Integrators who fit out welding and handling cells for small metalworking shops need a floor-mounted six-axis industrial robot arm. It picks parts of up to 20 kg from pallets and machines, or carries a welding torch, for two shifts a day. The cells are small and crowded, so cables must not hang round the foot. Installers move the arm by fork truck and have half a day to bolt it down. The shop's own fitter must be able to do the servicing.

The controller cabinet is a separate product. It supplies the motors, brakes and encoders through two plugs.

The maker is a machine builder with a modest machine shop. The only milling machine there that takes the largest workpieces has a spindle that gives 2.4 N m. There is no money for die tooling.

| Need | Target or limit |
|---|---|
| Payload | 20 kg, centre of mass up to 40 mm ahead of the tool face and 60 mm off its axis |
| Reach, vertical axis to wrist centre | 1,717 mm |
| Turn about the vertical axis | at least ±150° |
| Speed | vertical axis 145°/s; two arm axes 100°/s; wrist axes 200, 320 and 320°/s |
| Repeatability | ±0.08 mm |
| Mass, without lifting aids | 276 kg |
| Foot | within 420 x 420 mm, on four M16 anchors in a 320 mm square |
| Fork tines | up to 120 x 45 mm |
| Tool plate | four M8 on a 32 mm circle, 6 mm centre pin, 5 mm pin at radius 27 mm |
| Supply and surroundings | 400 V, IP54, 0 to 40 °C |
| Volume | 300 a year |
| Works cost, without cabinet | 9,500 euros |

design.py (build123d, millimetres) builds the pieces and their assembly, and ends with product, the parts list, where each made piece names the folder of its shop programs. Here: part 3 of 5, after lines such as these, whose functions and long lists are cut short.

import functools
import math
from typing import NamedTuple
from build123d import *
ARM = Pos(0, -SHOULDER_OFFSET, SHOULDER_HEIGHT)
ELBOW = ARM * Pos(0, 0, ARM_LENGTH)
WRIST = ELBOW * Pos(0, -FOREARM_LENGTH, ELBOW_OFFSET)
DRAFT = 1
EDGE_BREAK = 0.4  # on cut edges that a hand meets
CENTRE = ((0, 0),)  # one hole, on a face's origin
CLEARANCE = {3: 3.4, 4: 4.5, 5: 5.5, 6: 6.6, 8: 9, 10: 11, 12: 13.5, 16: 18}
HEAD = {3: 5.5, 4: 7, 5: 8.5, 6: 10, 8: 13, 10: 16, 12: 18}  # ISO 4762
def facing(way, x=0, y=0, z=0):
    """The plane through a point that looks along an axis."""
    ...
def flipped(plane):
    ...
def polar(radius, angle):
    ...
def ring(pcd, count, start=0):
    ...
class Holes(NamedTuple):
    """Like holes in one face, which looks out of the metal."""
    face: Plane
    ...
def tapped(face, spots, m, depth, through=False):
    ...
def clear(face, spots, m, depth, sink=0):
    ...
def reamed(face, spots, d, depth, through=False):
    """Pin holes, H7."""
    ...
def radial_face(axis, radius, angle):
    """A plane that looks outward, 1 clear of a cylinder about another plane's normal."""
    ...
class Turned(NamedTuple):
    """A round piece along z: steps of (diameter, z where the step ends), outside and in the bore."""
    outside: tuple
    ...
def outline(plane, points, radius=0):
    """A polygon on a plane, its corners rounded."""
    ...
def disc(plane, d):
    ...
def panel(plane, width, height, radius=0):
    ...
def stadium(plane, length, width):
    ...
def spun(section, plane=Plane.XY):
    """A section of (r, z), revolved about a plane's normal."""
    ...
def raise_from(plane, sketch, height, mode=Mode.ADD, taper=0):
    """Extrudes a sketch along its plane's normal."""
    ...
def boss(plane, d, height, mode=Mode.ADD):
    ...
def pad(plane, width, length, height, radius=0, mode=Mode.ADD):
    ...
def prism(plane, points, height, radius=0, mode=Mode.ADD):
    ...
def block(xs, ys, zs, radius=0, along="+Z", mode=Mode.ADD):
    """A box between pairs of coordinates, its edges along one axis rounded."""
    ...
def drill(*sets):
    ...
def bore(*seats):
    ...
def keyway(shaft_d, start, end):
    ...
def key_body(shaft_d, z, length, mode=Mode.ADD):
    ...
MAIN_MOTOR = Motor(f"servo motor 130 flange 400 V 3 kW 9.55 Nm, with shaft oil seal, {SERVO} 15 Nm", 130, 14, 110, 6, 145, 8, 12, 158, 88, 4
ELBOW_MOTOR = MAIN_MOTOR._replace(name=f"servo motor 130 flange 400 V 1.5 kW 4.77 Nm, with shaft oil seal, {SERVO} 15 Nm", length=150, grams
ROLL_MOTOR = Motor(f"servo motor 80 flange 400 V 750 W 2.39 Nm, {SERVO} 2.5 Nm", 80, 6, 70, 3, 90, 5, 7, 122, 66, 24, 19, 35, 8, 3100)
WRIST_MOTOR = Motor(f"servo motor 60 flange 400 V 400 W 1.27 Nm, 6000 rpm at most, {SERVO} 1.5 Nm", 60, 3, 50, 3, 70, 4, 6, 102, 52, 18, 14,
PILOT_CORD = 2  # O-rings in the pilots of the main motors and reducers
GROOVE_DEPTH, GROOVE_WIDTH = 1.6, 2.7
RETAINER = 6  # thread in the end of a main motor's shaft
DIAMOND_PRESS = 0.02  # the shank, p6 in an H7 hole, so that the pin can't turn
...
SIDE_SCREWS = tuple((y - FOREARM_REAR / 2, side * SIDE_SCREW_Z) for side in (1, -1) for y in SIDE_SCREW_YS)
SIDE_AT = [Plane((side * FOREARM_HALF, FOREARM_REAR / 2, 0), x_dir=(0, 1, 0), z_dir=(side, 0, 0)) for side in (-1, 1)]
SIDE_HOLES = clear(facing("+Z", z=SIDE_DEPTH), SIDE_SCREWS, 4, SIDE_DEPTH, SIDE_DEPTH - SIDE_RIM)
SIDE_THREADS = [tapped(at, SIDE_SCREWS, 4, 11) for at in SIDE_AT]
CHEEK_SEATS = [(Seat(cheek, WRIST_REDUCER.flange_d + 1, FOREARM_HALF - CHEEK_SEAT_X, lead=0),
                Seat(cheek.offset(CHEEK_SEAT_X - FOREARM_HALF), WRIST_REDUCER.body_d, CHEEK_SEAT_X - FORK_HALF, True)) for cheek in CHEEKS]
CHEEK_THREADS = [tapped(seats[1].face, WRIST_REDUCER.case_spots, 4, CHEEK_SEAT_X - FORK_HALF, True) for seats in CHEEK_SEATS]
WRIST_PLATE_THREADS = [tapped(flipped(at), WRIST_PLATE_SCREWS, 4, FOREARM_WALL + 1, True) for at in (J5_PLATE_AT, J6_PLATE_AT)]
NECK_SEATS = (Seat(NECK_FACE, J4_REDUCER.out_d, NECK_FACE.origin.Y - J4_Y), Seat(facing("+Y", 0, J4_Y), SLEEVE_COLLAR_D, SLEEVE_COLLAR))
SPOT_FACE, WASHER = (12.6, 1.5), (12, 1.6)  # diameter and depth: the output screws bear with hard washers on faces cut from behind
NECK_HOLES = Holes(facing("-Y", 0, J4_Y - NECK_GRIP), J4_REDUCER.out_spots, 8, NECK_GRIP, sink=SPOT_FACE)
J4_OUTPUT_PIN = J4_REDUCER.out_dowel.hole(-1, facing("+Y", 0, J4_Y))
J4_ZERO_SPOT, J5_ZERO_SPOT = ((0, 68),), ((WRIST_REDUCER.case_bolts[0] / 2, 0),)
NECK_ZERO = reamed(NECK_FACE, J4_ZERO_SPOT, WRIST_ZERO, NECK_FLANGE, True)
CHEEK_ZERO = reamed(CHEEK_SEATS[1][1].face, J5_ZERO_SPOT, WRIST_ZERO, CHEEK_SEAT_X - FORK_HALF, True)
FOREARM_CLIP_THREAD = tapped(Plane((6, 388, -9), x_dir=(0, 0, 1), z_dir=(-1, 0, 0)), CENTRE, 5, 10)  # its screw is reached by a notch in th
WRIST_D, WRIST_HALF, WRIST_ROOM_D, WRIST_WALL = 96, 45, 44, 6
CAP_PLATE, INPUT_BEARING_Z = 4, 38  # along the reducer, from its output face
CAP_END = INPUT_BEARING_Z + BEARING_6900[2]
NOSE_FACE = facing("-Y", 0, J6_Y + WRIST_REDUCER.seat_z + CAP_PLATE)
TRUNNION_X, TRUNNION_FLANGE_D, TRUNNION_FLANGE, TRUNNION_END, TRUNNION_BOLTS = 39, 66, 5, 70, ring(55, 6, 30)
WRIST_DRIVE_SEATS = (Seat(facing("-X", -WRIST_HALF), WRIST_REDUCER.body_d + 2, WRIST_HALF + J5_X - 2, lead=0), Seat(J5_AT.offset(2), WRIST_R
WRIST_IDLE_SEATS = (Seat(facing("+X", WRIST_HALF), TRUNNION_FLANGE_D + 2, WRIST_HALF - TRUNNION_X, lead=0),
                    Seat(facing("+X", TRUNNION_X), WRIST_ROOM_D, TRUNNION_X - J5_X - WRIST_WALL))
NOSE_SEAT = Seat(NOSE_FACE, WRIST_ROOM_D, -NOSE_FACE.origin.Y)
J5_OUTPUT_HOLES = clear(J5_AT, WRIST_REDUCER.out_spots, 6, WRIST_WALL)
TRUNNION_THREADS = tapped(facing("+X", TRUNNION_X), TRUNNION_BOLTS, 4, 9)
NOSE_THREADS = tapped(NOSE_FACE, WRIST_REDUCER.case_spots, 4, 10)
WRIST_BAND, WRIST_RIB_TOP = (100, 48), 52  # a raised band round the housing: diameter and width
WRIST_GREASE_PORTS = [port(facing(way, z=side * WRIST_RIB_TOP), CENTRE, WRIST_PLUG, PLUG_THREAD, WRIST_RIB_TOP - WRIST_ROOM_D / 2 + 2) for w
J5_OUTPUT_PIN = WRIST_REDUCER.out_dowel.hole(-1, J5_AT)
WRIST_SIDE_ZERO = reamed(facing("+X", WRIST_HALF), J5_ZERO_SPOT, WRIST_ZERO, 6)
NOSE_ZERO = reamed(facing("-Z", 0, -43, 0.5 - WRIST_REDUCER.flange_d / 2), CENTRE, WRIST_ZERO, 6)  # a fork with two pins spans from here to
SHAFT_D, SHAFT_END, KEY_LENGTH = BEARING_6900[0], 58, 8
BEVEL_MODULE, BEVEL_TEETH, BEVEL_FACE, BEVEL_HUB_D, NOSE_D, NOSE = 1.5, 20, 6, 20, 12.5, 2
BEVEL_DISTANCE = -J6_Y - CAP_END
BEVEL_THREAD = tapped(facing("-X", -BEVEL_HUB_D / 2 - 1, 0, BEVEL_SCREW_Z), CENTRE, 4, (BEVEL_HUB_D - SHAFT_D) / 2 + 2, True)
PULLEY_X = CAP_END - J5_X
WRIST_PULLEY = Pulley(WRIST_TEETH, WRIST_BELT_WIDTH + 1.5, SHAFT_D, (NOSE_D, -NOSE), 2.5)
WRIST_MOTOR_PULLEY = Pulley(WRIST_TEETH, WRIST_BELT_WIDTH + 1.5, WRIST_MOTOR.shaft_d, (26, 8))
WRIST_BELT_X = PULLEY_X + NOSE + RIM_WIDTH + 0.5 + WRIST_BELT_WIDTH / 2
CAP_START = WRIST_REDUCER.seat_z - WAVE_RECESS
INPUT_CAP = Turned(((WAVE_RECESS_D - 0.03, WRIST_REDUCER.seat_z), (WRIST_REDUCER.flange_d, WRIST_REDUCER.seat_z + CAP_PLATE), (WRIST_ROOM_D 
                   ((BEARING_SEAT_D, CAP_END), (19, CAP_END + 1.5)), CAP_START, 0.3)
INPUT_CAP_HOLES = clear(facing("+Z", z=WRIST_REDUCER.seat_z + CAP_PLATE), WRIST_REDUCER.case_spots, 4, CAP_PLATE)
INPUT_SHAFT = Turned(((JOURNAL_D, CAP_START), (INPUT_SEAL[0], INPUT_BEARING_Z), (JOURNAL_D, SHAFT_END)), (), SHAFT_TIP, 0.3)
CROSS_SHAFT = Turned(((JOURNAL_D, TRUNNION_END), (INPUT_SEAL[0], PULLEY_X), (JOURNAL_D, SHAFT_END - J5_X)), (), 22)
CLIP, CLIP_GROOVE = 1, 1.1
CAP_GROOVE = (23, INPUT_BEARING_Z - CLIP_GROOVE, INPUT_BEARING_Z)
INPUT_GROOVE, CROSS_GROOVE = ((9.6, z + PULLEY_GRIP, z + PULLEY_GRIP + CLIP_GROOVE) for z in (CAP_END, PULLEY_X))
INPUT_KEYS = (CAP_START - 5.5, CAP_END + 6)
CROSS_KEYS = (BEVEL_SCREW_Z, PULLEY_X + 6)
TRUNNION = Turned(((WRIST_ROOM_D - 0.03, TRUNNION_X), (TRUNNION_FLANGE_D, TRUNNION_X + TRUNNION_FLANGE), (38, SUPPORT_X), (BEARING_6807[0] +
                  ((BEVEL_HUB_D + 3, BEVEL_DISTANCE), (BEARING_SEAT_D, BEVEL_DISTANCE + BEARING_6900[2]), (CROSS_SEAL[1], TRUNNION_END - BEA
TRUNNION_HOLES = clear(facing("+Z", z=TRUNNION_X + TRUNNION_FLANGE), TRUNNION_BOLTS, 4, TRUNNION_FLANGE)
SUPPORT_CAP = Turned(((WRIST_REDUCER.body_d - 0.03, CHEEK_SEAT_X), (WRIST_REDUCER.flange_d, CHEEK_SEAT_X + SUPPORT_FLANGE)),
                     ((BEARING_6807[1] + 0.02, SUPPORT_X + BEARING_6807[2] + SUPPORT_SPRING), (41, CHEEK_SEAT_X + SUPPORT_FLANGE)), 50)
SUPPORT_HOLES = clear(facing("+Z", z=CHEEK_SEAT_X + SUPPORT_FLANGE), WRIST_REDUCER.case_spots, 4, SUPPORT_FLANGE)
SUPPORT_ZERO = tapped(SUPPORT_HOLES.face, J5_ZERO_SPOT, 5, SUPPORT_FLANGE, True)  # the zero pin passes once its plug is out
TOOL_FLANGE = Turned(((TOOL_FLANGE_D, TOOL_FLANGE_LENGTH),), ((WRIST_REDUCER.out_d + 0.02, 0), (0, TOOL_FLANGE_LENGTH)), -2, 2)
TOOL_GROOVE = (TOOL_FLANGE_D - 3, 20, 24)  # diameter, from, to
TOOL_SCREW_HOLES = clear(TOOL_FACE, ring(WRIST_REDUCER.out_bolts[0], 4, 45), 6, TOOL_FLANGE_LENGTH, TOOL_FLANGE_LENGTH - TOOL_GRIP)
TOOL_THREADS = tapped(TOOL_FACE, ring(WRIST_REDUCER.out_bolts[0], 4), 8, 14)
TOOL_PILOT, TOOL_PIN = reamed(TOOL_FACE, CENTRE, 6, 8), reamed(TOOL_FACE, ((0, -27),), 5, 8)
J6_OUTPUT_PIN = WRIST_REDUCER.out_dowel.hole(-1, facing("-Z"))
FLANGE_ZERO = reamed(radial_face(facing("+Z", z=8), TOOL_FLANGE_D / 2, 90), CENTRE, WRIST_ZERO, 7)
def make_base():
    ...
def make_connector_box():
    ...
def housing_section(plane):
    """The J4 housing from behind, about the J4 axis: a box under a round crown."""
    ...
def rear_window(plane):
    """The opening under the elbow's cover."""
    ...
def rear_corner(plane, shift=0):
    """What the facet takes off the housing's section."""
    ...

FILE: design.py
@functools.cache
def forearm_body():
    half, flange = FOREARM_HEIGHT / 2, NECK_FLANGE_D / 2
    rear = NECK_FACE.origin.Y
    along = facing("+Y")
    lean = half * math.tan(math.radians(DRAFT))
    with BuildPart() as forearm:
        side = facing("+X", -FOREARM_HALF, FOREARM_REAR / 2)
        raise_from(side, stadium(side, FOREARM_REAR, FOREARM_HEIGHT), 2 * FOREARM_HALF)
        with BuildPart(mode=Mode.SUBTRACT) as fork:
            upper = ((FORK_ROOT + lean, FORK_NOSE), (2 * FORK_SLOPE - FORK_ROOT - lean, 2 * half - FORK_NOSE), (-2 * half, 2 * half - FORK_NOSE))
            prism(facing("+X", -FORK_HALF), (*((y, -z) for y, z in upper[::-1]), *upper), 2 * FORK_HALF, FORK_BLEND + 2)
            fillet(fork.edges().filter_by(Plane.YZ), FORK_BLEND)
        # neck: a waisted tube with four ribs, on a dished flange
        with BuildSketch(Plane.XY) as section:
            with BuildLine():
                waist = Spline(*NECK)
                Polyline(waist @ 1, (0, NECK[-1][1]), (0, rear), (flange, rear), (flange, rear - NECK_FLANGE + 5), (flange - 5, rear - NECK_FLANGE),
                         (NECK_DISH_D / 2 + 3, rear - NECK_FLANGE), (NECK_DISH_D / 2, NECK[0][1]), waist @ 0)
            make_face()
        revolve(axis=Axis.Y)
        for plane, tip in ((facing("+Z", z=-NECK_RIB / 2), 54), (Plane((NECK_RIB / 2, 0, 0), x_dir=(0, 0, 1), z_dir=(-1, 0, 0)), 42)):
            rib = ((60, NECK[0][1] + 5), (60, NECK[0][1] - 8), (47, 495), (tip, 402), (tip, 372))
            with BuildPart() as ribs:
                prism(plane, (*rib, *((-r, y) for r, y in rib[::-1])), NECK_RIB, RIB_EDGE + 1)
                fillet(ribs.edges().filter_by(plane), RIB_EDGE)
        # rooms for the motors and their leads
        inner = half - FOREARM_WALL
        prism(facing("+X", FOREARM_WALL + 1 - FOREARM_HALF), ((FORK_SLOPE + 4, -inner), (FOREARM_REAR + 16, -inner), (FOREARM_REAR + inner - 4, -14), (FOREARM_REAR + inner - 4, 14),
                                                              (FOREARM_REAR + 16, inner), (FORK_SLOPE + 4, inner), (FORK_ROOT + 10, 15), (FORK_ROOT + 10, -15)),
              2 * (FOREARM_HALF - FOREARM_WALL - 1), 6, Mode.SUBTRACT)
        boss(along.offset(FOREARM_REAR), NECK_BORE, rear, Mode.SUBTRACT)
        for at in (J5_PLATE_AT, J6_PLATE_AT):
            pad(at, *MOTOR_WINDOW, FOREARM_WALL + 2, 4, Mode.SUBTRACT)
            across = Plane(at.location * Pos(HAND_WINDOW[0] / 2, 0, 2 * FOREARM_HALF))
            raise_from(across, stadium(across, *HAND_WINDOW), -FOREARM_WALL - 2, Mode.SUBTRACT)
        clip = FOREARM_CLIP_THREAD.face
        pad(Plane(clip.location * Pos(7, 0)), 28, P_CLIP_WIDTH + 2, clip.origin.X + 4 - FOREARM_HALF, 3)
        boss(clip, 12, FOREARM_HALF + clip.origin.X, Mode.SUBTRACT)
        (start, end), height, depth = CHEEK_POCKET
        for sign in (-1, 1):
            block((sign * FOREARM_HALF, sign * (FOREARM_HALF - depth)), (start, FORK_ROOT), (-height / 2, height / 2), 8, "+X", Mode.SUBTRACT)
    return forearm.part


def make_forearm():
    with BuildPart() as forearm:
        add(forearm_body())
        bore(*CHEEK_SEATS[0], *CHEEK_SEATS[1], *NECK_SEATS)
        drill(*CHEEK_THREADS, *SIDE_THREADS, *WRIST_PLATE_THREADS, CHEEK_ZERO, NECK_HOLES, NECK_ZERO, J4_OUTPUT_PIN, FOREARM_CLIP_THREAD)
    return forearm.part


def side_dome(wall):
    """The dome of a side cover, its tip toward -x, or with a wall the room in it."""
    foot = stadium(facing("+Z", z=SIDE_RIM - 1), FOREARM_REAR, SIDE_DOME - 2 * wall)
    face = stadium(facing("+Z", SIDE_NOSE / 2, 0, SIDE_DEPTH - wall), FOREARM_REAR - SIDE_NOSE, SIDE_FACE - 1.5 * wall)
    with BuildPart() as dome:
        loft([foot, face], ruled=True)
        fillet(dome.edges().group_by(Axis.Z)[-1], SIDE_EDGE - wall)
    return dome.part


@functools.cache
def side_cover_body():
    with BuildPart() as room:
        add(side_dome(SIDE_WALL))
        extrude(stadium(facing("+Z", z=SIDE_RIM - 1), FOREARM_REAR, SIDE_DOME - 2 * SIDE_WALL), 1 - SIDE_RIM, taper=-3)
        for x, y in SIDE_SCREWS:
            extrude(disc(facing("+Z", x, y, SIDE_DEPTH), 17), -SIDE_DEPTH, taper=2, mode=Mode.SUBTRACT)
    with BuildPart() as cover:
        extrude(stadium(Plane.XY, FOREARM_REAR, FOREARM_HEIGHT), SIDE_RIM + 2, taper=3)
        add(side_dome(0))
        add(room.part, mode=Mode.SUBTRACT)
    return cover.part


def make_side_cover():
    with BuildPart() as cover:
        add(side_cover_body())
        drill(SIDE_HOLES)
    return cover.part


@functools.cache
def wrist_housing_body():
    with BuildPart() as wrist:
        boss(facing("+X", -WRIST_HALF), WRIST_D, 2 * WRIST_HALF)
        add(spun(Turned((WRIST_BAND,), edge=1.5).section, facing("+X", -WRIST_BAND[1] / 2)))
        boss(NOSE_FACE, WRIST_D, WRIST_WALL, Mode.SUBTRACT)
        boss(NOSE_FACE, WRIST_REDUCER.flange_d - 1, NOSE_FACE.origin.Y)
        for side in (1, -1):  # ribs along the nose, either side of the grease port, and one across
            for x in (-12, 12):
                rib = ((0, side * 40), (0, side * (WRIST_RIB_TOP - 1)), (-24, side * (WRIST_RIB_TOP - 1)), (-42, side * 43), (-42, side * 36))
                prism(facing("+X", x - 2.5), rib, 5)
            block((-12, 12), (-24, -19), (side * 40, side * (WRIST_RIB_TOP - 1)))
        for thread, _ in WRIST_GREASE_PORTS:
            add(spun([(0, -10), (9, -10), (8, 0), (0, 0)], thread.face))
    return wrist.part


def make_wrist_housing():
    with BuildPart() as wrist:
        add(wrist_housing_body())
        bore(*WRIST_DRIVE_SEATS, *WRIST_IDLE_SEATS, NOSE_SEAT)
        drill(J5_OUTPUT_HOLES, J5_OUTPUT_PIN, TRUNNION_THREADS, NOSE_THREADS, *WRIST_GREASE_PORTS[0], *WRIST_GREASE_PORTS[1], WRIST_SIDE_ZERO, NOSE_ZERO)
    return wrist.part


# ================================================================ tube, sheet and board


def make_fork_pocket():
    end = facing("-Y", POCKET_WIDTH / 2, POCKET_LENGTH / 2, POCKET_HEIGHT / 2)
    with BuildPart() as pocket:
        pad(end, POCKET_WIDTH, POCKET_HEIGHT, POCKET_LENGTH, POCKET_CORNER)
        pad(end, POCKET_WIDTH - 2 * POCKET_WALL, POCKET_HEIGHT - 2 * POCKET_WALL, POCKET_LENGTH, mode=Mode.SUBTRACT)
        pad(facing("+X", POCKET_WIDTH, 0, POCKET_HEIGHT / 2), *POCKET_WINDOW, -POCKET_WALL, WINDOW_CORNER, Mode.SUBTRACT)
        ends, outside = pocket.faces().sort_by(Axis.Y), pocket.faces().sort_by(Axis.X)[-1]
        chamfer([*ends[0].edges(), *ends[-1].edges(), *outside.inner_wires()[0].edges()], EDGE_BREAK)
        drill(POCKET_HOLES)
    return pocket.part


def make_connector_plate():
    with BuildPart() as plate:
        pad(Plane.XY, BOX_WIDTH, BOX_HEIGHT, PLATE_THICKNESS, 8)
        for x in SOCKET_XS:
            pad(facing("+Z", x), *SOCKET_CUT, PLATE_THICKNESS, 2, Mode.SUBTRACT)
        drill(clear(facing("+Z", z=PLATE_THICKNESS), PLATE_SCREWS, 5, PLATE_THICKNESS), SOCKET_THREADS, EARTH_THREAD, STANDOFF_HOLES)
    return plate.part


def flat_gasket(outside, window, spots, m):
    with BuildPart() as gasket:
        raise_from(Plane.XY, outside, GASKET)
        raise_from(Plane.XY, window, GASKET, Mode.SUBTRACT)
        drill(clear(facing("+Z", z=GASKET), spots, m, GASKET))
    return gasket.part


def make_box_gasket():
    neck, entry = (facing("+Z", 0, z - BOX_SCREW_Z) for z in (BOX_NECK_Z, ENTRY_AT.origin.Z))
    return flat_gasket(panel(neck, NECK_WIDTH - 2, BOX_NECK_HEIGHT - 2, 8), panel(entry, PASSAGE_WIDTH, ENTRY_HEIGHT, 8), BOX_SCREWS, 8)


def make_plate_gasket():
    return flat_gasket(panel(Plane.XY, BOX_WIDTH, BOX_HEIGHT, 8), panel(Plane.XY, BOX_WIDTH - 2 * GASKET_LAND, BOX_HEIGHT - 2 * GASKET_LAND, 4), PLATE_SCREWS, 5)


def make_elbow_gasket():
    return flat_gasket(housing_section(Plane.XY) - rear_corner(Plane.XY), rear_window(Plane.XY), REAR_SCREWS, 4)


def make_service_gasket():
    return flat_gasket(panel(Plane.XY, *SERVICE_SIZE, 2), panel(Plane.XY, *SERVICE_WINDOW, 6), SERVICE_SCREWS, 3)


def make_outlet_gasket():
    return flat_gasket(panel(Plane.XY, OUTLET_SIDE, OUTLET_SIDE, 8), disc(Plane.XY, OUTLET_BORE + 2), OUTLET_SCREWS, 4)


def make_lid_gasket():
    return flat_gasket(panel(Plane.XY, *LID_SIZE, 5), panel(Plane.XY, *LID_WINDOW, 8), LID_SCREWS, 4)


def make_side_gasket():
    with BuildSketch() as window:
        SlotCenterToCenter(FOREARM_REAR, SIDE_DOME - 2 * SIDE_WALL)
        with Locations(*SIDE_SCREWS):
            Circle(6.5, mode=Mode.SUBTRACT)
    return flat_gasket(stadium(Plane.XY, FOREARM_REAR, FOREARM_HEIGHT), window.sketch, SIDE_SCREWS, 4)


def make_battery_board():
    with BuildPart() as board:
        pad(Plane.XY, *BOARD_SIZE, BOARD_THICKNESS)
        drill(Holes(facing("+Z", z=BOARD_THICKNESS), BOARD_SPOTS, BOARD_HOLE_D, BOARD_THICKNESS),
              Holes(facing("+Z", z=BOARD_THICKNESS), HOLDER_HOLES, HOLDER_HOLE_D, BOARD_THICKNESS))
    return board.part


def make_elbow_cover():
    with BuildPart() as cover:
        extrude(housing_section(Plane.XY), REAR_SHEET)
        raise_from(Plane.XY, rear_corner(Plane.XY), REAR_SHEET, Mode.SUBTRACT)
        drill(clear(facing("+Z", z=REAR_SHEET), REAR_SCREWS, 4, REAR_SHEET))
    return cover.part


def make_terminal_tray():
    (width, length), (ear, height), middle = TRAY_SIZE, TRAY_EAR, TRAY_SHEET / 2
    with BuildPart() as tray:
        with BuildSketch(Plane.YZ):
            with BuildLine():
                FilletPolyline((-length / 2, middle), (length / 2 + middle, middle), (length / 2 + middle, height), radius=TRAY_BEND + middle)
            trace(line_width=TRAY_SHEET)
        extrude(amount=width / 2, both=True)
        block((ear - width / 2, width / 2 - ear), (0, length), (TRAY_LIP, 2 * height), TRAY_CORNER, "+Y", Mode.SUBTRACT)
        drill(TRAY_HOLES, TERMINAL_THREADS, TRAY_EARTH)
    return tray.part


def make_service_plate():
    with BuildPart() as plate:
        pad(Plane.XY, *SERVICE_SIZE, SERVICE_SHEET, 2)
        drill(clear(facing("+Z", z=SERVICE_SHEET), SERVICE_SCREWS, 3, SERVICE_SHEET), SPARE_PORT)
    return plate.part


def make_belt_lid():
    with BuildPart() as lid:
        pad(Plane.XY, *LID_SIZE, LID_SHEET, 5)
        drill(clear(facing("+Z", z=LID_SHEET), LID_SCREWS, 4, LID_SHEET))
    return lid.part


def make_motor_guard():
    fans = [outline(facing("+Z", z=z), [(0, 0), *(polar(DRUM_D, a) for a in (GUARD_FRONT, 0, rear))]) for z, rear in zip(GUARD_Z, GUARD_REAR)]
    with BuildPart() as guard:
        tube(DRUM_D, DRUM_D + 2 * GUARD_SHEET, *GUARD_Z)
        loft(fans, ruled=True, mode=Mode.INTERSECT)
        drill(*GUARD_HOLES, *GUARD_TIE_HOLES)
    return guard.part

def motor_threads(motor, sheet):
    return tapped(facing("+Z", z=sheet), motor.spots, motor.screw, sheet, True)


def motor_plate(motor, size, sheet, screws):
    """Carries a motor on z = sheet; its slots let the belt be tensioned."""
    with BuildPart() as plate:
        pad(Plane.XY, *size, sheet, 4)
        boss(Plane.XY, motor.pilot_d + 0.3, sheet, Mode.SUBTRACT)
        for x, y in screws:
            extrude(stadium(facing("+Z", x, y), SLOT_TRAVEL, CLEARANCE[4]), sheet, mode=Mode.SUBTRACT)
        drill(motor_threads(motor, sheet))
    return plate.part


def make_j4_motor_plate():
    return motor_plate(ROLL_MOTOR, J4_PLATE_SIZE, J4_PLATE_SHEET, J4_PLATE_SCREWS)


def make_wrist_motor_plate():
    return motor_plate(WRIST_MOTOR, WRIST_PLATE_SIZE, WRIST_PLATE_SHEET, WRIST_PLATE_SCREWS)


def make_harness_clamp():
    middle, wall = CLAMP_SHEET / 2, (CLAMP_SPAN + CLAMP_SHEET) / 2
    half = ((CLAMP_LENGTH / 2, middle), (wall, middle), (wall, CLAMP_RISE + middle))
    with BuildPart() as clamp:
        with BuildSketch(Plane.XZ):
            with BuildLine():
                FilletPolyline(*half, *((-x, z) for x, z in half[::-1]), radius=CLAMP_BEND + middle)
            trace(line_width=CLAMP_SHEET)
        extrude(amount=CLAMP_WIDTH / 2, both=True)
        drill(clear(facing("+Z", z=CLAMP_SHEET), CLAMP_THREADS.spots, 5, CLAMP_SHEET))
    return clamp.part


# ================================================================ turned pieces and gears


def turned(blank, *holes):
    with BuildPart() as piece:
        revolve(outline(Plane.XZ, blank.section), Axis.Z)
        drill(*holes)
    return piece.part


def make_cable_tube():
    return turned(CABLE_TUBE)


def make_centre_spacer():
    return turned(CENTRE_SPACER)


def make_cable_bush():
    return turned(CABLE_BUSH)


def make_stop_pin():
    return turned(STOP_PIN)


def make_stop_bush():
    return turned(STOP_BUSH, JACK_THREADS, STOP_BUSH_HOLE)


def hub_cap(blank, groove):
    with BuildPart() as cap:
        revolve(outline(Plane.XZ, blank.section), Axis.Z)
        tube(groove[0], groove[0] + 10, *groove[1:], Mode.SUBTRACT)
    return cap.part


def make_shoulder_cap():
    return hub_cap(SHOULDER_CAP, SHOULDER_CAP_GROOVE)


def make_elbow_cap():
    return hub_cap(ELBOW_CAP, ELBOW_CAP_GROOVE)


def make_j4_sleeve():
    return turned(J4_SLEEVE)


def make_input_cap():
    with BuildPart() as cap:
        add(turned(INPUT_CAP, INPUT_CAP_HOLES))
        tube(0, *CAP_GROOVE, Mode.SUBTRACT)
    return cap.part


def make_trunnion():
    return turned(TRUNNION, TRUNNION_HOLES)


def make_support_cap():
    return turned(SUPPORT_CAP, SUPPORT_HOLES, SUPPORT_ZERO)


def make_tool_flange():
    with BuildPart() as flange:
        revolve(outline(Plane.XZ, TOOL_FLANGE.section), Axis.Z)
        tube(TOOL_GROOVE[0], TOOL_FLANGE_D + 1, *TOOL_GROOVE[1:], Mode.SUBTRACT)
        drill(TOOL_SCREW_HOLES, TOOL_THREADS, TOOL_PILOT, TOOL_PIN, J6_OUTPUT_PIN, FLANGE_ZERO)
    return flange.part


def make_cable_outlet():
    with BuildPart() as outlet:
        revolve(outline(Plane.XZ, OUTLET.section), Axis.Z)
        pad(Plane.XY, OUTLET_SIDE, OUTLET_SIDE, OUTLET_LENGTH, 8, Mode.INTERSECT)
        drill(OUTLET_HOLES)
    return outlet.part


def keyed_shaft(blank, keys, groove):
    with BuildPart() as shaft:
        revolve(outline(Plane.XZ, blank.section), Axis.Z)
        tube(groove[0], NOSE_D, *groove[1:], Mode.SUBTRACT)
        for z in keys:
            key_body(SHAFT_D, z, KEY_LENGTH, Mode.SUBTRACT)
    return shaft.part


def make_input_shaft():
    return keyed_shaft(INPUT_SHAFT, INPUT_KEYS, INPUT_GROOVE)


def make_cross_shaft():
    return keyed_shaft(CROSS_SHAFT, CROSS_KEYS, CROSS_GROOVE)


def half_tooth(module, teeth, radius, backlash):
    """Half the angle, in degrees, that a 20 degree involute tooth spans at a radius."""
    pitch = module * teeth / 2
    base = pitch * math.cos(math.radians(20))
    involute = lambda r: math.tan(math.acos(base / r)) - math.acos(base / r)
    return math.degrees((math.pi * module / 2 - backlash) / (2 * pitch) + involute(pitch) - involute(max(radius, base)))


def gear_outline(teeth):
    """Spur teeth, the first of them on +x."""
    pitch = GEAR_MODULE * teeth / 2
    root, tip = pitch - 1.25 * GEAR_MODULE, pitch + GEAR_MODULE + 0.2
    radii = [root + 0.6 + (tip - root - 0.6) * k / 4 for k in range(5)]
    flank = [(r, half_tooth(GEAR_MODULE, teeth, r, BACKLASH)) for r in radii]
    foot = flank[0][1] + math.degrees(0.45 / root)
    with BuildSketch() as sketch:
        with BuildLine():
            for middle in (360 * k / teeth for k in range(teeth)):
                rise, fall = ([polar(r, middle + side * a) for r, a in flank] for side in (-1, 1))
                Line(polar(root, middle - foot), rise[0])
                Spline(*rise)
                Line(rise[-1], fall[-1])
                Spline(*fall)
                Polyline(fall[0], polar(root, middle + foot), polar(root, middle + 360 / teeth - foot))
        make_face()
    return sketch.sketch


def make_centre_gear():
    with BuildPart() as gear:
        extrude(gear_outline(CENTRE_TEETH), GEAR_WIDTH, dir=(0, 0, 1))
        revolve(outline(Plane.XZ, CENTRE_GEAR.section), Axis.Z, mode=Mode.INTERSECT)
        drill(CENTRE_GEAR_HOLES)
    return gear.part


def make_pinion():
    with BuildPart() as pinion:
        extrude(gear_outline(PINION_TEETH), PINION_LENGTH, dir=(0, 0, 1))
        revolve(outline(Plane.XZ, PINION.section), Axis.Z, mode=Mode.INTERSECT)
        keyway(MAIN_MOTOR.shaft_d, 0, PINION_LENGTH)
        drill(PINION_THREAD)
    return pinion.part


def pulley_groove(pulley):
    """A round floor, flared flanks and rounded tips."""
    rim, head, foot = pulley.flank()
    mirrored = [(x, -y) for x, y in (rim, head, foot)]
    with BuildSketch() as groove:
        with BuildLine():
            RadiusArc(rim, head, TIP_R)
            Line(head, foot)
            ThreePointArc(foot, (pulley.d / 2 - GAP_DEPTH, 0), mirrored[2])
            Line(mirrored[2], mirrored[1])
            RadiusArc(mirrored[1], mirrored[0], TIP_R)
            Polyline(mirrored[0], (pulley.d / 2 + 1, -rim[1]), (pulley.d / 2 + 1, rim[1]), rim)
        make_face()
    return groove.sketch


def toothed(pulley):
    groove = pulley_groove(pulley)
    with BuildPart() as wheel:
        revolve(outline(Plane.XZ, pulley.blank.section), Axis.Z)
        with BuildSketch() as grooves:
            with PolarLocations(0, pulley.teeth):
                add(groove)
        extrude(grooves.sketch, pulley.width, dir=(0, 0, 1), mode=Mode.SUBTRACT)
        keyway(pulley.bore, pulley.blank.start, pulley.blank.outside[-1][1])
        drill(*pulley.threads)
    return wheel.part


def make_j4_motor_pulley():
    return toothed(J4_MOTOR_PULLEY)


def make_j4_pulley():
    return toothed(J4_PULLEY)


def make_wrist_motor_pulley():
    return toothed(WRIST_MOTOR_PULLEY)


def make_wrist_pulley():
    return toothed(WRIST_PULLEY)


# ================================================================ bought parts


def tube(bore_d, outside_d, start, end, mode=Mode.ADD):
    add(spun([(bore_d / 2, start), (outside_d / 2, start), (outside_d / 2, end), (bore_d / 2, end)]), mode=mode)


def plain_ring(bore_d, outside_d, width):
    with BuildPart() as part:
        tube(bore_d, outside_d, 0, width)
    return part.part


def o_ring_groove(d, z):
    tube(d - 2 * GROOVE_DEPTH, d + 1, z - GROOVE_WIDTH / 2, z + GROOVE_WIDTH / 2, Mode.SUBTRACT)


def motor_stator(m):
    half = m.side / 2
    section = [(sx * a, sy * b) for sx, sy in ((1, 1), (-1, 1), (-1, -1), (1, -1)) for a, b in ((half, half - m.corner), (half - m.corner, half))[::sx * sy]]
    with BuildPart() as stator:
        prism(Plane.XY, section, m.length)
        boss(Plane.XY, m.pilot_d - 0.02, -m.pilot)
        if m.pilot > GROOVE_WIDTH + 2:
            o_ring_groove(m.pilot_d, -m.pilot / 2)
        boss(facing("+X", *m.power_socket), 0.22 * m.side, -m.socket)
        tube(0, m.shaft_d + UNIT_PLAY, -m.pilot, m.length, Mode.SUBTRACT)
        tube(0, m.side / 2 + 1, m.flange + 8, m.brake_z - 10, Mode.SUBTRACT)
        tube(0, 0.7 * m.side, m.brake_z, m.length, Mode.SUBTRACT)
        drill(Holes(facing("+Z", z=m.length), m.spots, CLEARANCE[m.screw], m.length, sink=(HEAD[m.screw] + 1.5, m.length - m.flange)))
    return stator.part


def motor_rotor(m):
    with BuildPart() as rotor:
        tube(0, m.shaft_d, -m.shaft, m.length + 6)
        tube(0, m.side / 2, m.flange + 9, m.brake_z - 11)  # magnets
        tube(0, 0.6 * m.side, m.brake_z + 4, m.brake_z + 7)  # brake disc
        tube(0, 0.6 * m.cap_d, m.length + 4, m.length + 6)  # code disc
        key_body(m.shaft_d, m.key_z, round(0.6 * m.shaft))
        if m.shaft_d == MAIN_MOTOR.shaft_d:
            drill(retainer_thread(m))
    return rotor.part


def retainer_thread(m):
    return tapped(facing("-Z", z=-m.shaft), CENTRE, RETAINER, 16)


def motor_brake(m):
    with BuildPart() as brake:
        tube(m.shaft_d + 4, 0.7 * m.side, m.brake_z, m.length)
        tube(0, 0.6 * m.side + 2, m.brake_z + 3.8, m.brake_z + 7.2, Mode.SUBTRACT)
    return brake.part


def motor_encoder(m):
    top = m.length + m.cap
    with BuildPart() as encoder:
        tube(0, m.cap_d, m.length, top)
        fillet(encoder.edges().sort_by(Axis.Z)[-1], m.cap / 6)
        boss(facing("+X", *m.encoder_socket), m.cap / 2, -m.encoder_socket[0])
        boss(facing("+X", *m.encoder_socket), 0.66 * m.cap, -m.cap / 3)  # the socket's nut
        tube(0, m.cap_d - 8, m.length, m.length + 8, Mode.SUBTRACT)
    return encoder.part


def cycloid_case(c):
    with BuildPart() as case:
        tube(c.out_d + 12, c.body_d - 0.02, c.body_z, c.pilot_z)
        tube(c.out_d + 12, c.flange_d, c.flange_z, c.seat_z)
        tube(c.out_d - 14, c.out_d + 12, c.bearing_zs[0] + MAIN_BEARING_WIDTH, c.bearing_zs[1])  # pin ring
        o_ring_groove(c.body_d, c.ring_z)
        drill(c.case_holes, c.case_dowel.hole(-1))
    return case.part


def cycloid_carrier(c):
    room_d, room_z = (BEARING_6816[0] + UNIT_PLAY, SLEEVE_FOOT) if c is J1_REDUCER else (INPUT_HUB_D + 2, INPUT_HUB_Z)
    with BuildPart() as carrier:
        tube(c.bore, c.out_d - 0.02, 0, c.bearing_zs[0] - UNIT_PLAY)
        tube(c.bore, c.out_d - 16 - UNIT_PLAY, 0, c.length)
        tube(0, room_d, room_z - UNIT_PLAY, c.length, Mode.SUBTRACT)
        drill(c.out_holes, c.out_dowel.hole(1))
        if c is J1_REDUCER:  # its drain, from just above the lower bearing
            level = c.bearing_zs[0] + MAIN_BEARING_WIDTH + 4
            drill(Holes(flipped(Plane(Pos(*J1_DRAIN_WAY.spots[0]))), CENTRE, 6, level + 4), Holes(radial_face(facing("+Z", z=level), DRAIN_R + 4, DRAIN_ANGLE), CENTRE, 5, 5))
    return carrier.part


def main_bearing(c):
    return plain_ring(c.out_d - 16, c.out_d + 12, MAIN_BEARING_WIDTH)


def main_seal(c):
    """Its back is on z = 0, and its open side looks into the reducer."""
    return lip_seal(c.out_d, c.out_d + 12, SEAL_WIDTH).moved(facing("-Z", z=SEAL_WIDTH).location)


def input_gear(c, m, motor_z, tip):
    with BuildPart() as gear:
        tube(CLEARANCE[RETAINER], c.bore - UNIT_PLAY, tip, INPUT_HUB_Z)
        tube(CLEARANCE[RETAINER], INPUT_HUB_D, INPUT_HUB_Z, motor_z - m.pilot - 2)
        tube(0, m.shaft_d, motor_z - m.shaft, motor_z, Mode.SUBTRACT)
        keyway(m.shaft_d, motor_z - m.shaft, motor_z)
    return gear.part


def input_sleeve():
    with BuildPart() as sleeve:
        tube(SLEEVE_BORE, BEARING_6816[0] + TIGHT, SLEEVE_FOOT, J1_BEARING_Z + BEARING_6816[2] - J1_Z)
        tube(SLEEVE_BORE, SLEEVE_FLANGE_D, GEAR_Z - J1_Z - SLEEVE_FLANGE, GEAR_Z - J1_Z)
        drill(SLEEVE_THREADS)
    return sleeve.part


def wave_case_holes(w):
    return clear(facing("-Z", z=w.flange_z), w.case_spots, w.case_bolts[2], w.seat_z - w.flange_z, J4_SINK if w is J4_REDUCER else 0)


def wave_case(w):
    with BuildPart() as case:
        tube(w.cup_d + 0.6, w.body_d - 0.02, w.body_z, w.seat_z)
        tube(w.cup_d + 0.6, w.flange_d, w.flange_z, w.seat_z)
        tube(0, w.out_d + 1, 0, OUTPUT_DISC + 1, Mode.SUBTRACT)
        tube(0, w.out_d + 10, w.body_z + 2, OUTPUT_DISC - 1, Mode.SUBTRACT)
        if w is J4_REDUCER:
            tube(J4_SHOULDER_D + UNIT_PLAY, J4_PILOT_D - 0.02, w.seat_z, w.seat_z + J4_PILOT)
            drill(J4_CASE_DOWEL.hole(-1), reamed(facing("-Z", z=w.body_z), tuple((x, -y) for x, y in J4_ZERO_SPOT), WRIST_ZERO, 8))
        else:
            tube(0, WAVE_RECESS_D, CAP_START, w.seat_z, Mode.SUBTRACT)
        drill(wave_case_holes(w))
    return case.part


def crossed_roller(w):
    with BuildPart() as bearing:
        tube(w.out_d + UNIT_PLAY / 2, w.out_d + 10, w.body_z + 2, OUTPUT_DISC - 1)
    return bearing.part


def flexspline(w):
    with BuildPart() as output:
        tube(J4_HOLLOW if w is J4_REDUCER else 0, w.out_d - 0.02, 0, OUTPUT_DISC)
        tube(w.cup_d - 1.6, w.cup_d, OUTPUT_DISC, w.seat_z - 2.5)
        if w is WRIST_REDUCER:
            tube(0, PILOT_BEARING[1], OUTPUT_DISC - PILOT_BEARING[2], OUTPUT_DISC, Mode.SUBTRACT)
        drill(w.out_holes, w.out_dowel.hole(1))
    return output.part


def pilot_bearing():
    with BuildPart() as bearing:
        tube(PILOT_BEARING[0] + UNIT_PLAY / 2, PILOT_BEARING[1], OUTPUT_DISC - PILOT_BEARING[2], OUTPUT_DISC)
    return bearing.part


def wave_generator(w):
    with BuildPart() as generator:
        if w is J4_REDUCER:
            tube(J4_HOLLOW, J4_SHAFT_D, OUTPUT_DISC + UNIT_PLAY, J4_SHAFT_END)
            tube(J4_HOLLOW, J4_SHAFT_D + 12, w.seat_z - 3, w.seat_z - UNIT_PLAY)
            tube(J4_HOLLOW, J4_SHOULDER_D, w.seat_z - 3, J4_SHOULDER_Z)
            tube(*J4_CLIP[:2], J4_CLIP_Z, J4_CLIP_Z + J4_CLIP[2] + 0.1, Mode.SUBTRACT)
            key_body(J4_SHAFT_D, J4_KEY_Z, J4_KEY_LENGTH, Mode.SUBTRACT)
            tube(J4_HOLLOW, w.cup_d - 1.6 - UNIT_PLAY, w.seat_z - 14, w.seat_z - 2.5)
        else:
            tube(0, PILOT_BEARING[0], OUTPUT_DISC - PILOT_BEARING[2] + 0.5, CAP_START)
            tube(0, 16, OUTPUT_DISC + UNIT_PLAY, CAP_START)
            tube(0, w.cup_d - 1.6 - UNIT_PLAY, w.seat_z - 10, w.seat_z - 2.5)
            tube(0, SHAFT_D + 0.02, SHAFT_TIP - 1, CAP_START, Mode.SUBTRACT)
            keyway(SHAFT_D, SHAFT_TIP - 1, CAP_START)
    return generator.part


def mitre_gear():
    """Apex on the origin, hub toward +z, keyway on +x."""
    pitch, slant = BEVEL_MODULE * BEVEL_TEETH / 2, math.sqrt(0.5)
    toe = 1 - BEVEL_FACE * slant / pitch
    root = (pitch - 1.25 * BEVEL_MODULE * slant, pitch + 1.25 * BEVEL_MODULE * slant)
    back = pitch / slant
    flank = [((back + h) * math.radians(half_tooth(BEVEL_MODULE, BEVEL_TEETH / slant, back + h, 0.15)), h) for h in (BEVEL_MODULE * k for k in (-1.6, -0.5, 0.25, 1))]
    section = flank + [(-t, h) for t, h in flank[::-1]]
    with BuildPart() as tooth:
        loft([outline(Plane((pitch * k, 0, pitch * k), x_dir=(0, -1, 0), z_dir=(1, 0, 1)), [(t * k, h * k) for t, h in section]) for k in (1, toe)], ruled=True)
    with BuildPart() as gear:
        heel = (root[0] - 3, root[1] + 3)
        add(spun([(SHAFT_D / 2, root[1] * toe + 1), (root[0] * toe - 1, root[1] * toe + 1), (root[0] * toe, root[1] * toe), root, heel, (BEVEL_HUB_D / 2, heel[1]),
                  (BEVEL_HUB_D / 2, BEVEL_DISTANCE - NOSE), (NOSE_D / 2, BEVEL_DISTANCE - NOSE), (NOSE_D / 2, BEVEL_DISTANCE), (SHAFT_D / 2, BEVEL_DISTANCE)]))
        with PolarLocations(0, BEVEL_TEETH, 90 / BEVEL_TEETH):
            add(tooth.part)
        keyway(SHAFT_D, 0, BEVEL_DISTANCE)
        drill(BEVEL_THREAD)
    return gear.part


def timing_belt(first, second, distance, width):
    """Round a pulley on the origin and one at distance along x; teeth are drawn on its free runs."""
    r, s = first.d / 2, second.d / 2
    angle = math.degrees(math.acos((r - s) / distance))
    with BuildPart() as belt:
        for grow, mode in ((BELT_BACK, Mode.ADD), (0, Mode.SUBTRACT)):
            with BuildSketch():
                with BuildLine():
                    a, b = (ThreePointArc(*((x + u, v) for u, v in (polar(radius + grow, t) for t in (angle, middle, -angle)))) for x, radius, middle in ((0, r, 180), (distance, s, 0)))
                    Line(a @ 0, b @ 0)
                    Line(a @ 1, b @ 1)
                make_face()
            extrude(amount=width / 2, both=True, mode=mode)
        run = distance * math.sin(math.radians(angle))
        spots = [Vector(*polar(r - 0.4, angle)) + Vector(*polar(t, angle - 90)) for t in range(4 * BELT_PITCH, int(run) - 3 * BELT_PITCH, BELT_PITCH)]
        with Locations(*((p.X, side * p.Y) for p in spots for side in (1, -1))):
            Cylinder(TOOTH_D / 2, width)
    return belt.part


def hexagon_socket(z, m, depth):
    with BuildSketch(Plane.XY.offset(z)) as socket:
        RegularPolygon(m / 2, 6, major_radius=False)
    extrude(socket.sketch, -depth, mode=Mode.SUBTRACT)


@functools.cache
def cap_screw(m, length):
    r = HEAD[m] / 2
    with BuildPart() as screw:
        add(spun([(0, -length), (0.4 * m, -length), (m / 2, 0.1 * m - length), (m / 2, 0), (r, 0), (r, 0.9 * m), (r - 0.1 * m, m), (0, m)]))
        hexagon_socket(m, 0.8 * m, 0.55 * m)
    return screw.part


@functools.cache
def set_screw(m, length):
    with BuildPart() as screw:
        add(spun([(0, -length), (0.39 * m, -length), (m / 2, 0.11 * m - length), (m / 2, 0), (0, 0)]))
        hexagon_socket(0, m / 2, 0.39 * length)
    return screw.part


def dog_point_screw(m, length):
    point_d, point = DOG_POINT
    with BuildPart() as screw:
        add(set_screw(m, length - point))
        tube(0, point_d, -length, point - length)
    return screw.part


@functools.cache
def taper_plug(m):
    """It comes tight with its top 1 above the port's mouth, which is on z = 0."""
    with BuildPart() as plug:
        add(spun([(0, 1), *(((m + z * PLUG_TAPER) / 2, z) for z in (1, 1 - PLUG_LENGTH)), (0, 1 - PLUG_LENGTH)]))
        hexagon_socket(1, m / 2, PLUG_LENGTH / 2)
    return plug.part


def headed_plug():
    """Its sealing ring stands on z = 0."""
    head_d, head = PLUG_HEAD
    with BuildPart() as plug:
        add(turned(Turned(((PLUG, 0), (head_d - 0.5, PLUG_RING), (head_d, PLUG_RING + head)), start=-PLUG_LENGTH, edge=0.3)))
        hexagon_socket(PLUG_RING + head, PLUG / 2, 5)
    return plug.part


def hexagon_nut():
    with BuildPart() as nut:
        with BuildSketch():
            RegularPolygon(5, 6, major_radius=False)
            Circle(3, mode=Mode.SUBTRACT)
        extrude(amount=NUT_HEIGHT)
    return nut.part


def bearing_ring(size, outer):
    """The row of balls is a band on the inner ring, which runs in the outer ring's track."""
    bore_d, outside_d, width = size
    parting, track = (bore_d + share * (outside_d - bore_d) for share in (0.32, 0.7))
    play = UNIT_PLAY * outer
    with BuildPart() as race:
        tube(*((parting + play, outside_d) if outer else (bore_d, parting)), 0, width)
        tube(bore_d, track + play, (width - play) / 4, (3 * width + play) / 4, Mode.SUBTRACT if outer else Mode.ADD)
    return race.part


def o_ring(bore_d):
    with BuildPart() as seal:
        Torus((bore_d + PILOT_CORD) / 2, PILOT_CORD / 2)
    return seal.part


def pilot_ring(pilot_d):
    return o_ring(pilot_d - 2 * GROOVE_DEPTH)


def circlip(bore_d, outside_d, width=CLIP):
    with BuildPart() as clip:
        tube(bore_d, outside_d, 0, width)
        block((0, outside_d), (-1, 1), (0, width), mode=Mode.SUBTRACT)
    return clip.part


def lip_seal(bore_d, outside_d, width):
    """Its open side, on z = 0, looks at the grease."""
    r, s, k = bore_d / 2, outside_d / 2, min(1, (outside_d - bore_d) / 12)
    return spun([(s, 0), (s, width), (r + k, width), (r + k, width - 3 * k), (r - 1.1 * k, 2 * k), (r + 2.5 * k, k), (r + 3 * k, width - 2 * k), (s - 2 * k, width - 2 * k), (s - 2 * k, 0)])


def dust_seal(c):
    """Stretched over the reducer's body; its lip runs on the lower arm."""
    r, s, width = 0.975 * c.body_d / 2, c.flange_d / 2 - 2, c.flange_z - c.body_z
    return spun([(r, 0), (r + 6, 0), (r + 9, -1.5), (r + 9, 0), (s, 0), (s, width), (r, width)])


def parallel_key(shaft_d=SHAFT_D, length=KEY_LENGTH):
    with BuildPart() as key:
        key_body(shaft_d, 0, length)
    return key.part


def stop_buffer(stop):
    r = stop.d / 2
    return spun([(0, -BUFFER_THREAD), (BUFFER_STUD / 2, -BUFFER_THREAD), (BUFFER_STUD / 2, 0), (r, 0), (r, stop.height - 2), (r - 2, stop.height), (0, stop.height)])


@functools.cache
def diamond_pin(d, length):
    """Its shank lies below z = 0; the lands of its head look along y."""
    land = DIAMOND_LAND * d / 2
    waist = land + d / 2 * math.tan(math.radians(DIAMOND_FLANK))
    with BuildPart() as pin:
        revolve(outline(Plane.XZ, Turned(((d + DIAMOND_PRESS, 0), (d - DIAMOND_PLAY, length / 2)), start=-length / 2, edge=d / 10).section), Axis.Z)
        for side in (1, -1):
            prism(Plane.XY, [(side * x, y) for x, y in ((land, d / 2), (waist, 0), (land, -d / 2), (d, -d / 2), (d, d / 2))], length / 2, mode=Mode.SUBTRACT)
    return pin.part


def washer_screw(m, length, washer):
    """Its washer stands on z = 0."""
    with BuildPart() as screw:
        with Locations((0, 0, washer[1])):
            add(cap_screw(m, length))
        tube(0, washer[0], 0, washer[1])
    return screw.part


def earth_lug(m):
    """Its barrel points along x."""
    with BuildPart() as lug:
        tube(0, 2 * m, 0, LUG_SHEET)
        block((0, LUG_REACH), (-2.5, 2.5), (0, LUG_SHEET))
        boss(facing("-X", LUG_REACH, 0, 2.5), 4.6, 8)
        tube(0, m + 0.3, 0, LUG_SHEET, Mode.SUBTRACT)
    return lug.part


def blanking_plug():
    r = SPARE_PORT.d / 2
    return spun([(0, 1.5), (r, 1.5), (r + 1.5, 0), (r, 0), (r, -SERVICE_SHEET), (r + 0.4, -SERVICE_SHEET), (r - 0.5, -7), (r - 1, -7), (r - 1, 0), (0, 0)])

def connector_socket():
    with BuildPart() as socket:
        pad(Plane.XY, *SOCKET_FLANGE, 3)
        pad(Plane.XY, SOCKET_FLANGE[0] - 2, SOCKET_CUT[1] + 8, SOCKET_HEIGHT, 5)
        pad(Plane.XY, SOCKET_CUT[0] - 1, SOCKET_CUT[1] - 1, -SOCKET_DEPTH, 3)
        drill(clear(facing("+Z", z=SOCKET_FLANGE[2]), SOCKET_SCREWS, 4, SOCKET_FLANGE[2]))
    return socket.part


def socket_gasket():
    return flat_gasket(panel(Plane.XY, *SOCKET_FLANGE[:2], 3), panel(Plane.XY, *SOCKET_CUT, 2), SOCKET_SCREWS, 4)


def blind_standoff():
    with BuildPart() as standoff:
        tube(0, STANDOFF_D, 0, STANDOFF_THREAD.face.origin.Z)
        drill(STANDOFF_THREAD)
    return standoff.part


def connector_hood():
    with BuildPart() as hood:
        extrude(panel(Plane.XY.offset(SOCKET_HEIGHT), SOCKET_FLANGE[0], SOCKET_CUT[1] + 8, 6), HOOD_LENGTH, taper=4)
        boss(Plane.XY.offset(SOCKET_HEIGHT + HOOD_LENGTH), 30, 14)
    return hood.part


def socket_latch():
    """A locking lever, shut over one end of the hood."""
    half, top = SOCKET_FLANGE[0] / 2, SOCKET_HEIGHT + 25
    with BuildPart() as latch:
        prism(facing("+X", -half - 2), ((16, 12), (28, 12), (31, 36), (37.5, top - 8), (37.5, top), (32, top), (16, 38)), 2 * half + 4)
        block((-half - 0.5, half + 0.5), (0, 35.7), (0, top), mode=Mode.SUBTRACT)
        for way, x in (("+X", half - 1), ("-X", 1 - half)):
            boss(facing(way, x, 22, 18), 6, 4)
    return latch.part


def terminal_block(length, width):
    with BuildPart() as terminals:
        pad(Plane.XY, length, width, TERMINAL_HEIGHT, 2)
        pad(Plane.XY, length + 22, 14, TERMINAL_EAR, 3)
        drill(clear(facing("+Z", z=TERMINAL_EAR), ring(length + 12, 2), 4, TERMINAL_EAR))
    return terminals.part


def cable_ways(*ways):
    for x, y, d in ways:
        boss(facing("+Z", x, y, -15), d, 60, Mode.SUBTRACT)


def grommet():
    r = GROMMET_D / 2
    with BuildPart() as part:
        add(spun([(0, 2), (r + 3, 2), (r + 3, 0), (r, 0), (r, -HOUSING_WALL), (r + 2, -HOUSING_WALL), (r, -HOUSING_WALL - 2), (0, -HOUSING_WALL - 2)]))
        cable_ways(*GROMMET_WAYS)
    return part.part


def outlet_gland():
    with BuildPart() as gland:
        tube(0, OUTLET_BORE + 1, 0, OUTLET_LENGTH)
        cable_ways((0, TRUNK_SPREAD, LANES[4][1]), (0, -TRUNK_SPREAD, LANES[5][1]), EARTH_WAY)
    return gland.part


def cover_grommet():
    with BuildPart() as part:
        for start, height, lip in ((0, 1.5, 3), (0, 10, -6), (-COVER_WALL, COVER_WALL, 0), (-COVER_WALL - 1.5, 1.5, 3)):
            plane = Plane.XY.offset(start)
            raise_from(plane, stadium(plane, OVAL[0], OVAL[1] + lip), height)
        cable_ways((TRUNK_SPREAD, 0, LANES[4][1]), (-TRUNK_SPREAD, 0, LANES[5][1]))
    return part.part


def clamp_insert(*ways):
    """Along z, through the saddle; it is drawn at its free size."""
    with BuildPart() as insert:
        pad(Plane.XY, CLAMP_SPAN, CLAMP_RISE + 2, CLAMP_WIDTH, 3)
        cable_ways(*ways)
    return insert.part


def p_clip():
    """Its screw stands on the origin; the cables run along y."""
    (x, z), half = P_CLIP_AT, P_CLIP_WIDTH / 2
    loop = facing("+Y", x, -half, z)
    with BuildPart() as clip:
        block((-half, x + 3), (-half, half), (0, P_CLIP_FOOT), 3)
        boss(loop, 2 * z - 1, P_CLIP_WIDTH)
        boss(loop, P_CLIP_D, P_CLIP_WIDTH, Mode.SUBTRACT)
        drill(clear(facing("+Z", z=P_CLIP_FOOT), CENTRE, 5, P_CLIP_FOOT))
    return clip.part


def entry_gland():
    with BuildPart() as gland:
        pad(Plane.XY, PASSAGE_WIDTH + 2, ENTRY_HEIGHT + 2, BOX_FRONT, 9)
        cable_ways(*((x, LANE_Z - ENTRY_AT.origin.Z, d) for x, d in LANES))
    return gland.part


# ================================================================ where things stand


def screws(size, frame, *sets, lift=0):
    """A cap screw in each hole of the sets, its head on the face, on the floor of the counterbore or lifted by what it holds."""
    return [frame * place * cap_screw(*size) for holes in sets for place in holes.places(lift - (holes.sink[1] if holes.sink else 0))]


def shaft_screws(size, frame, bore_d, *sets):
    """A set screw in each radial hole, its tip on the shaft."""
    return [frame * holes.places(bore_d / 2 + size[1] - math.hypot(holes.face.origin.X, holes.face.origin.Y))[0] * set_screw(*size) for holes in sets]


def dowel(frame, pin):
    return frame * pin.place * diamond_pin(pin.d, pin.length)


GROUND, OVER = Location(), Rot(180, 0, 0)
PLATE = BOX * PLATE_AT.offset(GASKET_GAP).location
SQUEEZED = Pos(0, 0, -(GASKET + GASKET_GAP) / 2)
SOCKETS = [PLATE * Pos(x, 0, PLATE_THICKNESS + GASKET_GAP) for x in SOCKET_XS]
EARTH = PLATE * EARTH_THREAD.places()[0]
BOARD = PLATE * Pos(BOARD_X, 0, -BOARD_GAP) * OVER
POCKETS = [Rot(0, 0, turn) * Pos(BASE_HALF, 0, 0) for turn in (180, 0)]
J1, J2, J3 = J1_AT.location, J2_AT.location, ELBOW * J3_AT.location
J4, J5, J6 = ELBOW * J4_AT.location, WRIST * J5_AT.location, WRIST * J6_AT.location
M1, M2, M3, M4 = J1_MOTOR_AT.location, J2_MOTOR_AT.location, ELBOW * J3_MOTOR_AT.location, ELBOW * J4_MOTOR_AT.location
M5, M6 = WRIST * J5_PLATE_AT.location, WRIST * J6_PLATE_AT.location
CROSS = WRIST * CROSS_AT.location
IN_MESH = Rot(0, 0, 90 / CENTRE_TEETH)
CENTRE_GEAR_AT = Pos(0, 0, GEAR_Z) * IN_MESH
PINION_AT = M1 * Pos(0, 0, -MAIN_MOTOR.shaft)
J4_PULLEY_AT = J4 * Pos(0, 0, J4_PULLEY_Z)
J4_MOTOR_PULLEY_AT = M4 * Pos(0, 0, J4_BELT_Y - J4_MOTOR_AT.origin.Y + J4_PULLEY.width / 2) * OVER
WRIST_PULLEYS = [at * Pos(0, 0, z + NOSE + RIM_WIDTH) for at, z in ((J5, CAP_END), (CROSS, PULLEY_X))]
WRIST_MOTOR_PULLEYS = [at * Pos(0, 0, FOREARM_HALF - WRIST_BELT_X - WRIST_BELT_WIDTH / 2 - 0.5) for at in (M5, M6)]
BEVELS = [WRIST * facing("-Y").location * Rot(0, 0, 180), CROSS]
FLANGE = J6 * OVER
REAR, OUTLET_PLACE, LID = (ELBOW * at.offset(GASKET_GAP).location for at in (HOUSING_REAR, OUTLET_AT, LID_AT))
SERVICE = ELBOW * SERVICE_AT.offset(FOAM_GAP).location
TRAY = ELBOW * TRAY_AT.location
POWER_BLOCK, SIGNAL_BLOCK = (TRAY * Pos(*at, TRAY_SHEET) for *_, at in (POWER_TERMINALS, SIGNAL_TERMINALS))
P_CLIPS = ELBOW * ELBOW_CLIP_THREAD.face.location, WRIST * FOREARM_CLIP_THREAD.face.location
CLAMPS = ARM * CLAMP_THREADS.face.location, TURRET_CLAMP_THREADS.face.location
INSERTS = [at * Pos(0, CLAMP_WIDTH / 2, CLAMP_RISE / 2) * Rot(90, 0, 0) for at in CLAMPS]
CAPS = ARM * HUB_OUTER.location, ARM * HEAD_OUTER.location
BUSHES = BUSH_AT.location, Pos(0, 0, J1_Z - TUBE_COLLAR + TUBE_LENGTH)
J3_BUFFERS = [ARM * holes.face.location for holes in J3_BUFFER_THREADS]
GREASE_PLUGS = [*J1_GREASE_PORT.thread.places(-2), *J2_GREASE_PORTS.thread.places(), *J1_VENT_PORT.thread.places(), *J1_DRAIN_PORT.thread.places(-2), ELBOW * J3_GREASE_PORT.thread.places(-2)[0]]
STUD_LUG = EARTH * Pos(0, 0, -PLATE_THICKNESS) * Rot(0, 0, 90) * OVER
BONDS = [frame * holes.face.location for frame, holes in ((BOX, BOX_EARTH), (GROUND, BASE_EARTH), (ARM, ARM_EARTH), (TRAY, TRAY_EARTH))]
SIDES = [WRIST * at.offset(GASKET_GAP).location for at in SIDE_AT]

if __name__ == "__main__":
    pocket, side_cover, side_gasket, wrist_plate = make_fork_pocket(), make_side_cover(), make_side_gasket(), make_wrist_motor_plate()
    input_cap, input_shaft, wrist_pulley, motor_pulley = make_input_cap(), make_input_shaft(), make_wrist_pulley(), make_wrist_motor_pulley()
    socket, gasket, hood, latch, bevel, key = connector_socket(), socket_gasket(), connector_hood(), socket_latch(), mitre_gear(), parallel_key()
    clamp, bush, lug, j2_buffer, j3_buffer = make_harness_clamp(), make_cable_bush(), earth_lug(BOND), stop_buffer(J2_STOP), stop_buffer(J3_STOP)
    main_motor, elbow_motor, roll_motor, wrist_motor = ([part(m) for part in (motor_stator, motor_rotor, motor_brake, motor_encoder)]
                                                        for m in (MAIN_MOTOR, ELBOW_MOTOR, ROLL_MOTOR, WRIST_MOTOR))
    wrist_reducer = [part(WRIST_REDUCER) for part in (wave_case, crossed_roller, flexspline, wave_generator)]
    j1_bearing, j2_bearing, j3_bearing = map(main_bearing, (J1_REDUCER, J2_REDUCER, J3_REDUCER))
    small_inner, small_outer = bearing_ring(BEARING_6900, False), bearing_ring(BEARING_6900, True)
    motor_ring, reducer_ring = pilot_ring(MAIN_MOTOR.pilot_d), pilot_ring(J1_REDUCER.body_d)
    standoff, nut, output_screw, slot_screw = blind_standoff(), hexagon_nut(), washer_screw(6, 20, WASHER), washer_screw(4, 12, SLOT_WASHER)
    outlet_plug, hub_screw, clip = headed_plug(), dog_point_screw(*CAP_SCREW), p_clip()
    small_bearings = [*(at * Pos(0, 0, INPUT_BEARING_Z) for at in (J5, J6)), *(CROSS * Pos(0, 0, z) for z in (BEVEL_DISTANCE, TRUNNION_END - BEARING_6900[2]))]
    assembly = Compound(children=[
        GROUND * make_base(),  # Base-1
        *[at * pocket for at in POCKETS],  # Fork pocket
        *screws((12, 30), GROUND, *POCKET_THREADS, lift=POCKET_WALL),  # Pocket screw
        BOX * make_connector_box(),  # Connector box-1
        BOX * facing("+Y", z=BOX_SCREW_Z).location * SQUEEZED * make_box_gasket(),  # Box gasket-1
        *screws((8, 25), BOX, BOX_HOLES),  # Box screw
        BOX * ENTRY_AT.location * entry_gland(),  # Entry gland-1
        PLATE * make_connector_plate(),  # Connector plate-1
        *screws((5, 12), BOX, PLATE_THREADS, lift=GASKET_GAP + PLATE_THICKNESS),  # Plate screw
        PLATE * SQUEEZED * make_plate_gasket(),  # Plate gasket-1
        *[at * SQUEEZED * gasket for at in SOCKETS],  # Socket gasket
        SOCKETS[0] * socket,  # Power socket-1
        SOCKETS[0] * hood,  # Power hood-1
        *[SOCKETS[0] * Rot(0, 0, turn) * latch for turn in (0, 180)],  # Power latch
        SOCKETS[1] * socket,  # Signal socket-1
        SOCKETS[1] * hood,  # Signal hood-1
        *[SOCKETS[1] * Rot(0, 0, turn) * latch for turn in (0, 180)],  # Signal latch
        *screws((4, 10), PLATE, SOCKET_THREADS, lift=GASKET_GAP + SOCKET_FLANGE[2]),  # Socket screw
        STUD_LUG * earth_lug(6),  # Stud lug-1
        STUD_LUG * Pos(0, 0, LUG_SHEET) * cap_screw(6, 20),  # Earth screw-1
        *[at * lug for at in BONDS],  # Bonding lug
        *[at * Pos(0, 0, LUG_SHEET) * cap_screw(BOND, 8) for at in BONDS],  # Bonding screw
        EARTH * Pos(0, 0, (GASKET_GAP - GASKET) / 2) * plain_ring(6, 11, GASKET),  # Earth seal-1
        *[EARTH * Pos(0, 0, GASKET_GAP + k * NUT_HEIGHT) * nut for k in (0, 1)],  # Earth nut
        *[PLATE * at * OVER * standoff for at in STANDOFF_HOLES.places()],  # Standoff
        BOARD * make_battery_board(),  # Battery board-1
        *[BOARD * Pos(x, y, BOARD_THICKNESS) * cap_screw(3, 6) for x, y in BOARD_SPOTS],  # Board screw
        Pos(0, 0, J1_Z - TUBE_COLLAR) * make_cable_tube(),  # Cable tube-1
        *[at * bush for at in BUSHES],  # Cable bush
        J1_DRAIN_WAY.places(-GROOVE_DEPTH / 2)[0] * o_ring(DRAIN_RING_D),  # Drain O-ring-1
        *[dowel(at, pin) for at, c in ((J1, J1_REDUCER), (J2, J2_REDUCER), (J3, J3_REDUCER)) for pin in (c.out_dowel, c.case_dowel)],  # Main dowel
        *[dowel(J4, pin) for pin in (J4_REDUCER.out_dowel, J4_CASE_DOWEL)],  # J4 dowel
        *[dowel(at, WRIST_REDUCER.out_dowel) for at in (J5, J6)],  # Wrist dowel
        J1 * Pos(0, 0, -GROOVE_DEPTH / 2) * o_ring(TUBE_RING_D),  # Tube O-ring-1
        J1 * cycloid_case(J1_REDUCER),  # J1 reducer case-1
        J1 * cycloid_carrier(J1_REDUCER),  # J1 reducer carrier-1
        J1 * IN_MESH * input_sleeve(),  # J1 reducer input-1
        *[J1 * Pos(0, 0, z) * j1_bearing for z in J1_REDUCER.bearing_zs],  # J1 main bearing
        J1 * Pos(0, 0, J1_REDUCER.body_z) * main_seal(J1_REDUCER),  # J1 main seal-1
        *screws((12, 40), GROUND, J1_OUTPUT_HOLES),  # J1 output screw
        *screws((10, 35), J1, J1_REDUCER.case_holes),  # J1 case screw
        CENTRE_GEAR_AT * make_centre_gear(),  # Centre gear-1
        *screws((5, 20), CENTRE_GEAR_AT, CENTRE_GEAR_HOLES),  # Centre gear screw
        Pos(0, 0, GEAR_Z + GEAR_WEB) * make_centre_spacer(),  # Centre spacer-1
        Pos(0, 0, J1_BEARING_Z) * bearing_ring(BEARING_6816, False),  # Centre bearing inner ring-1
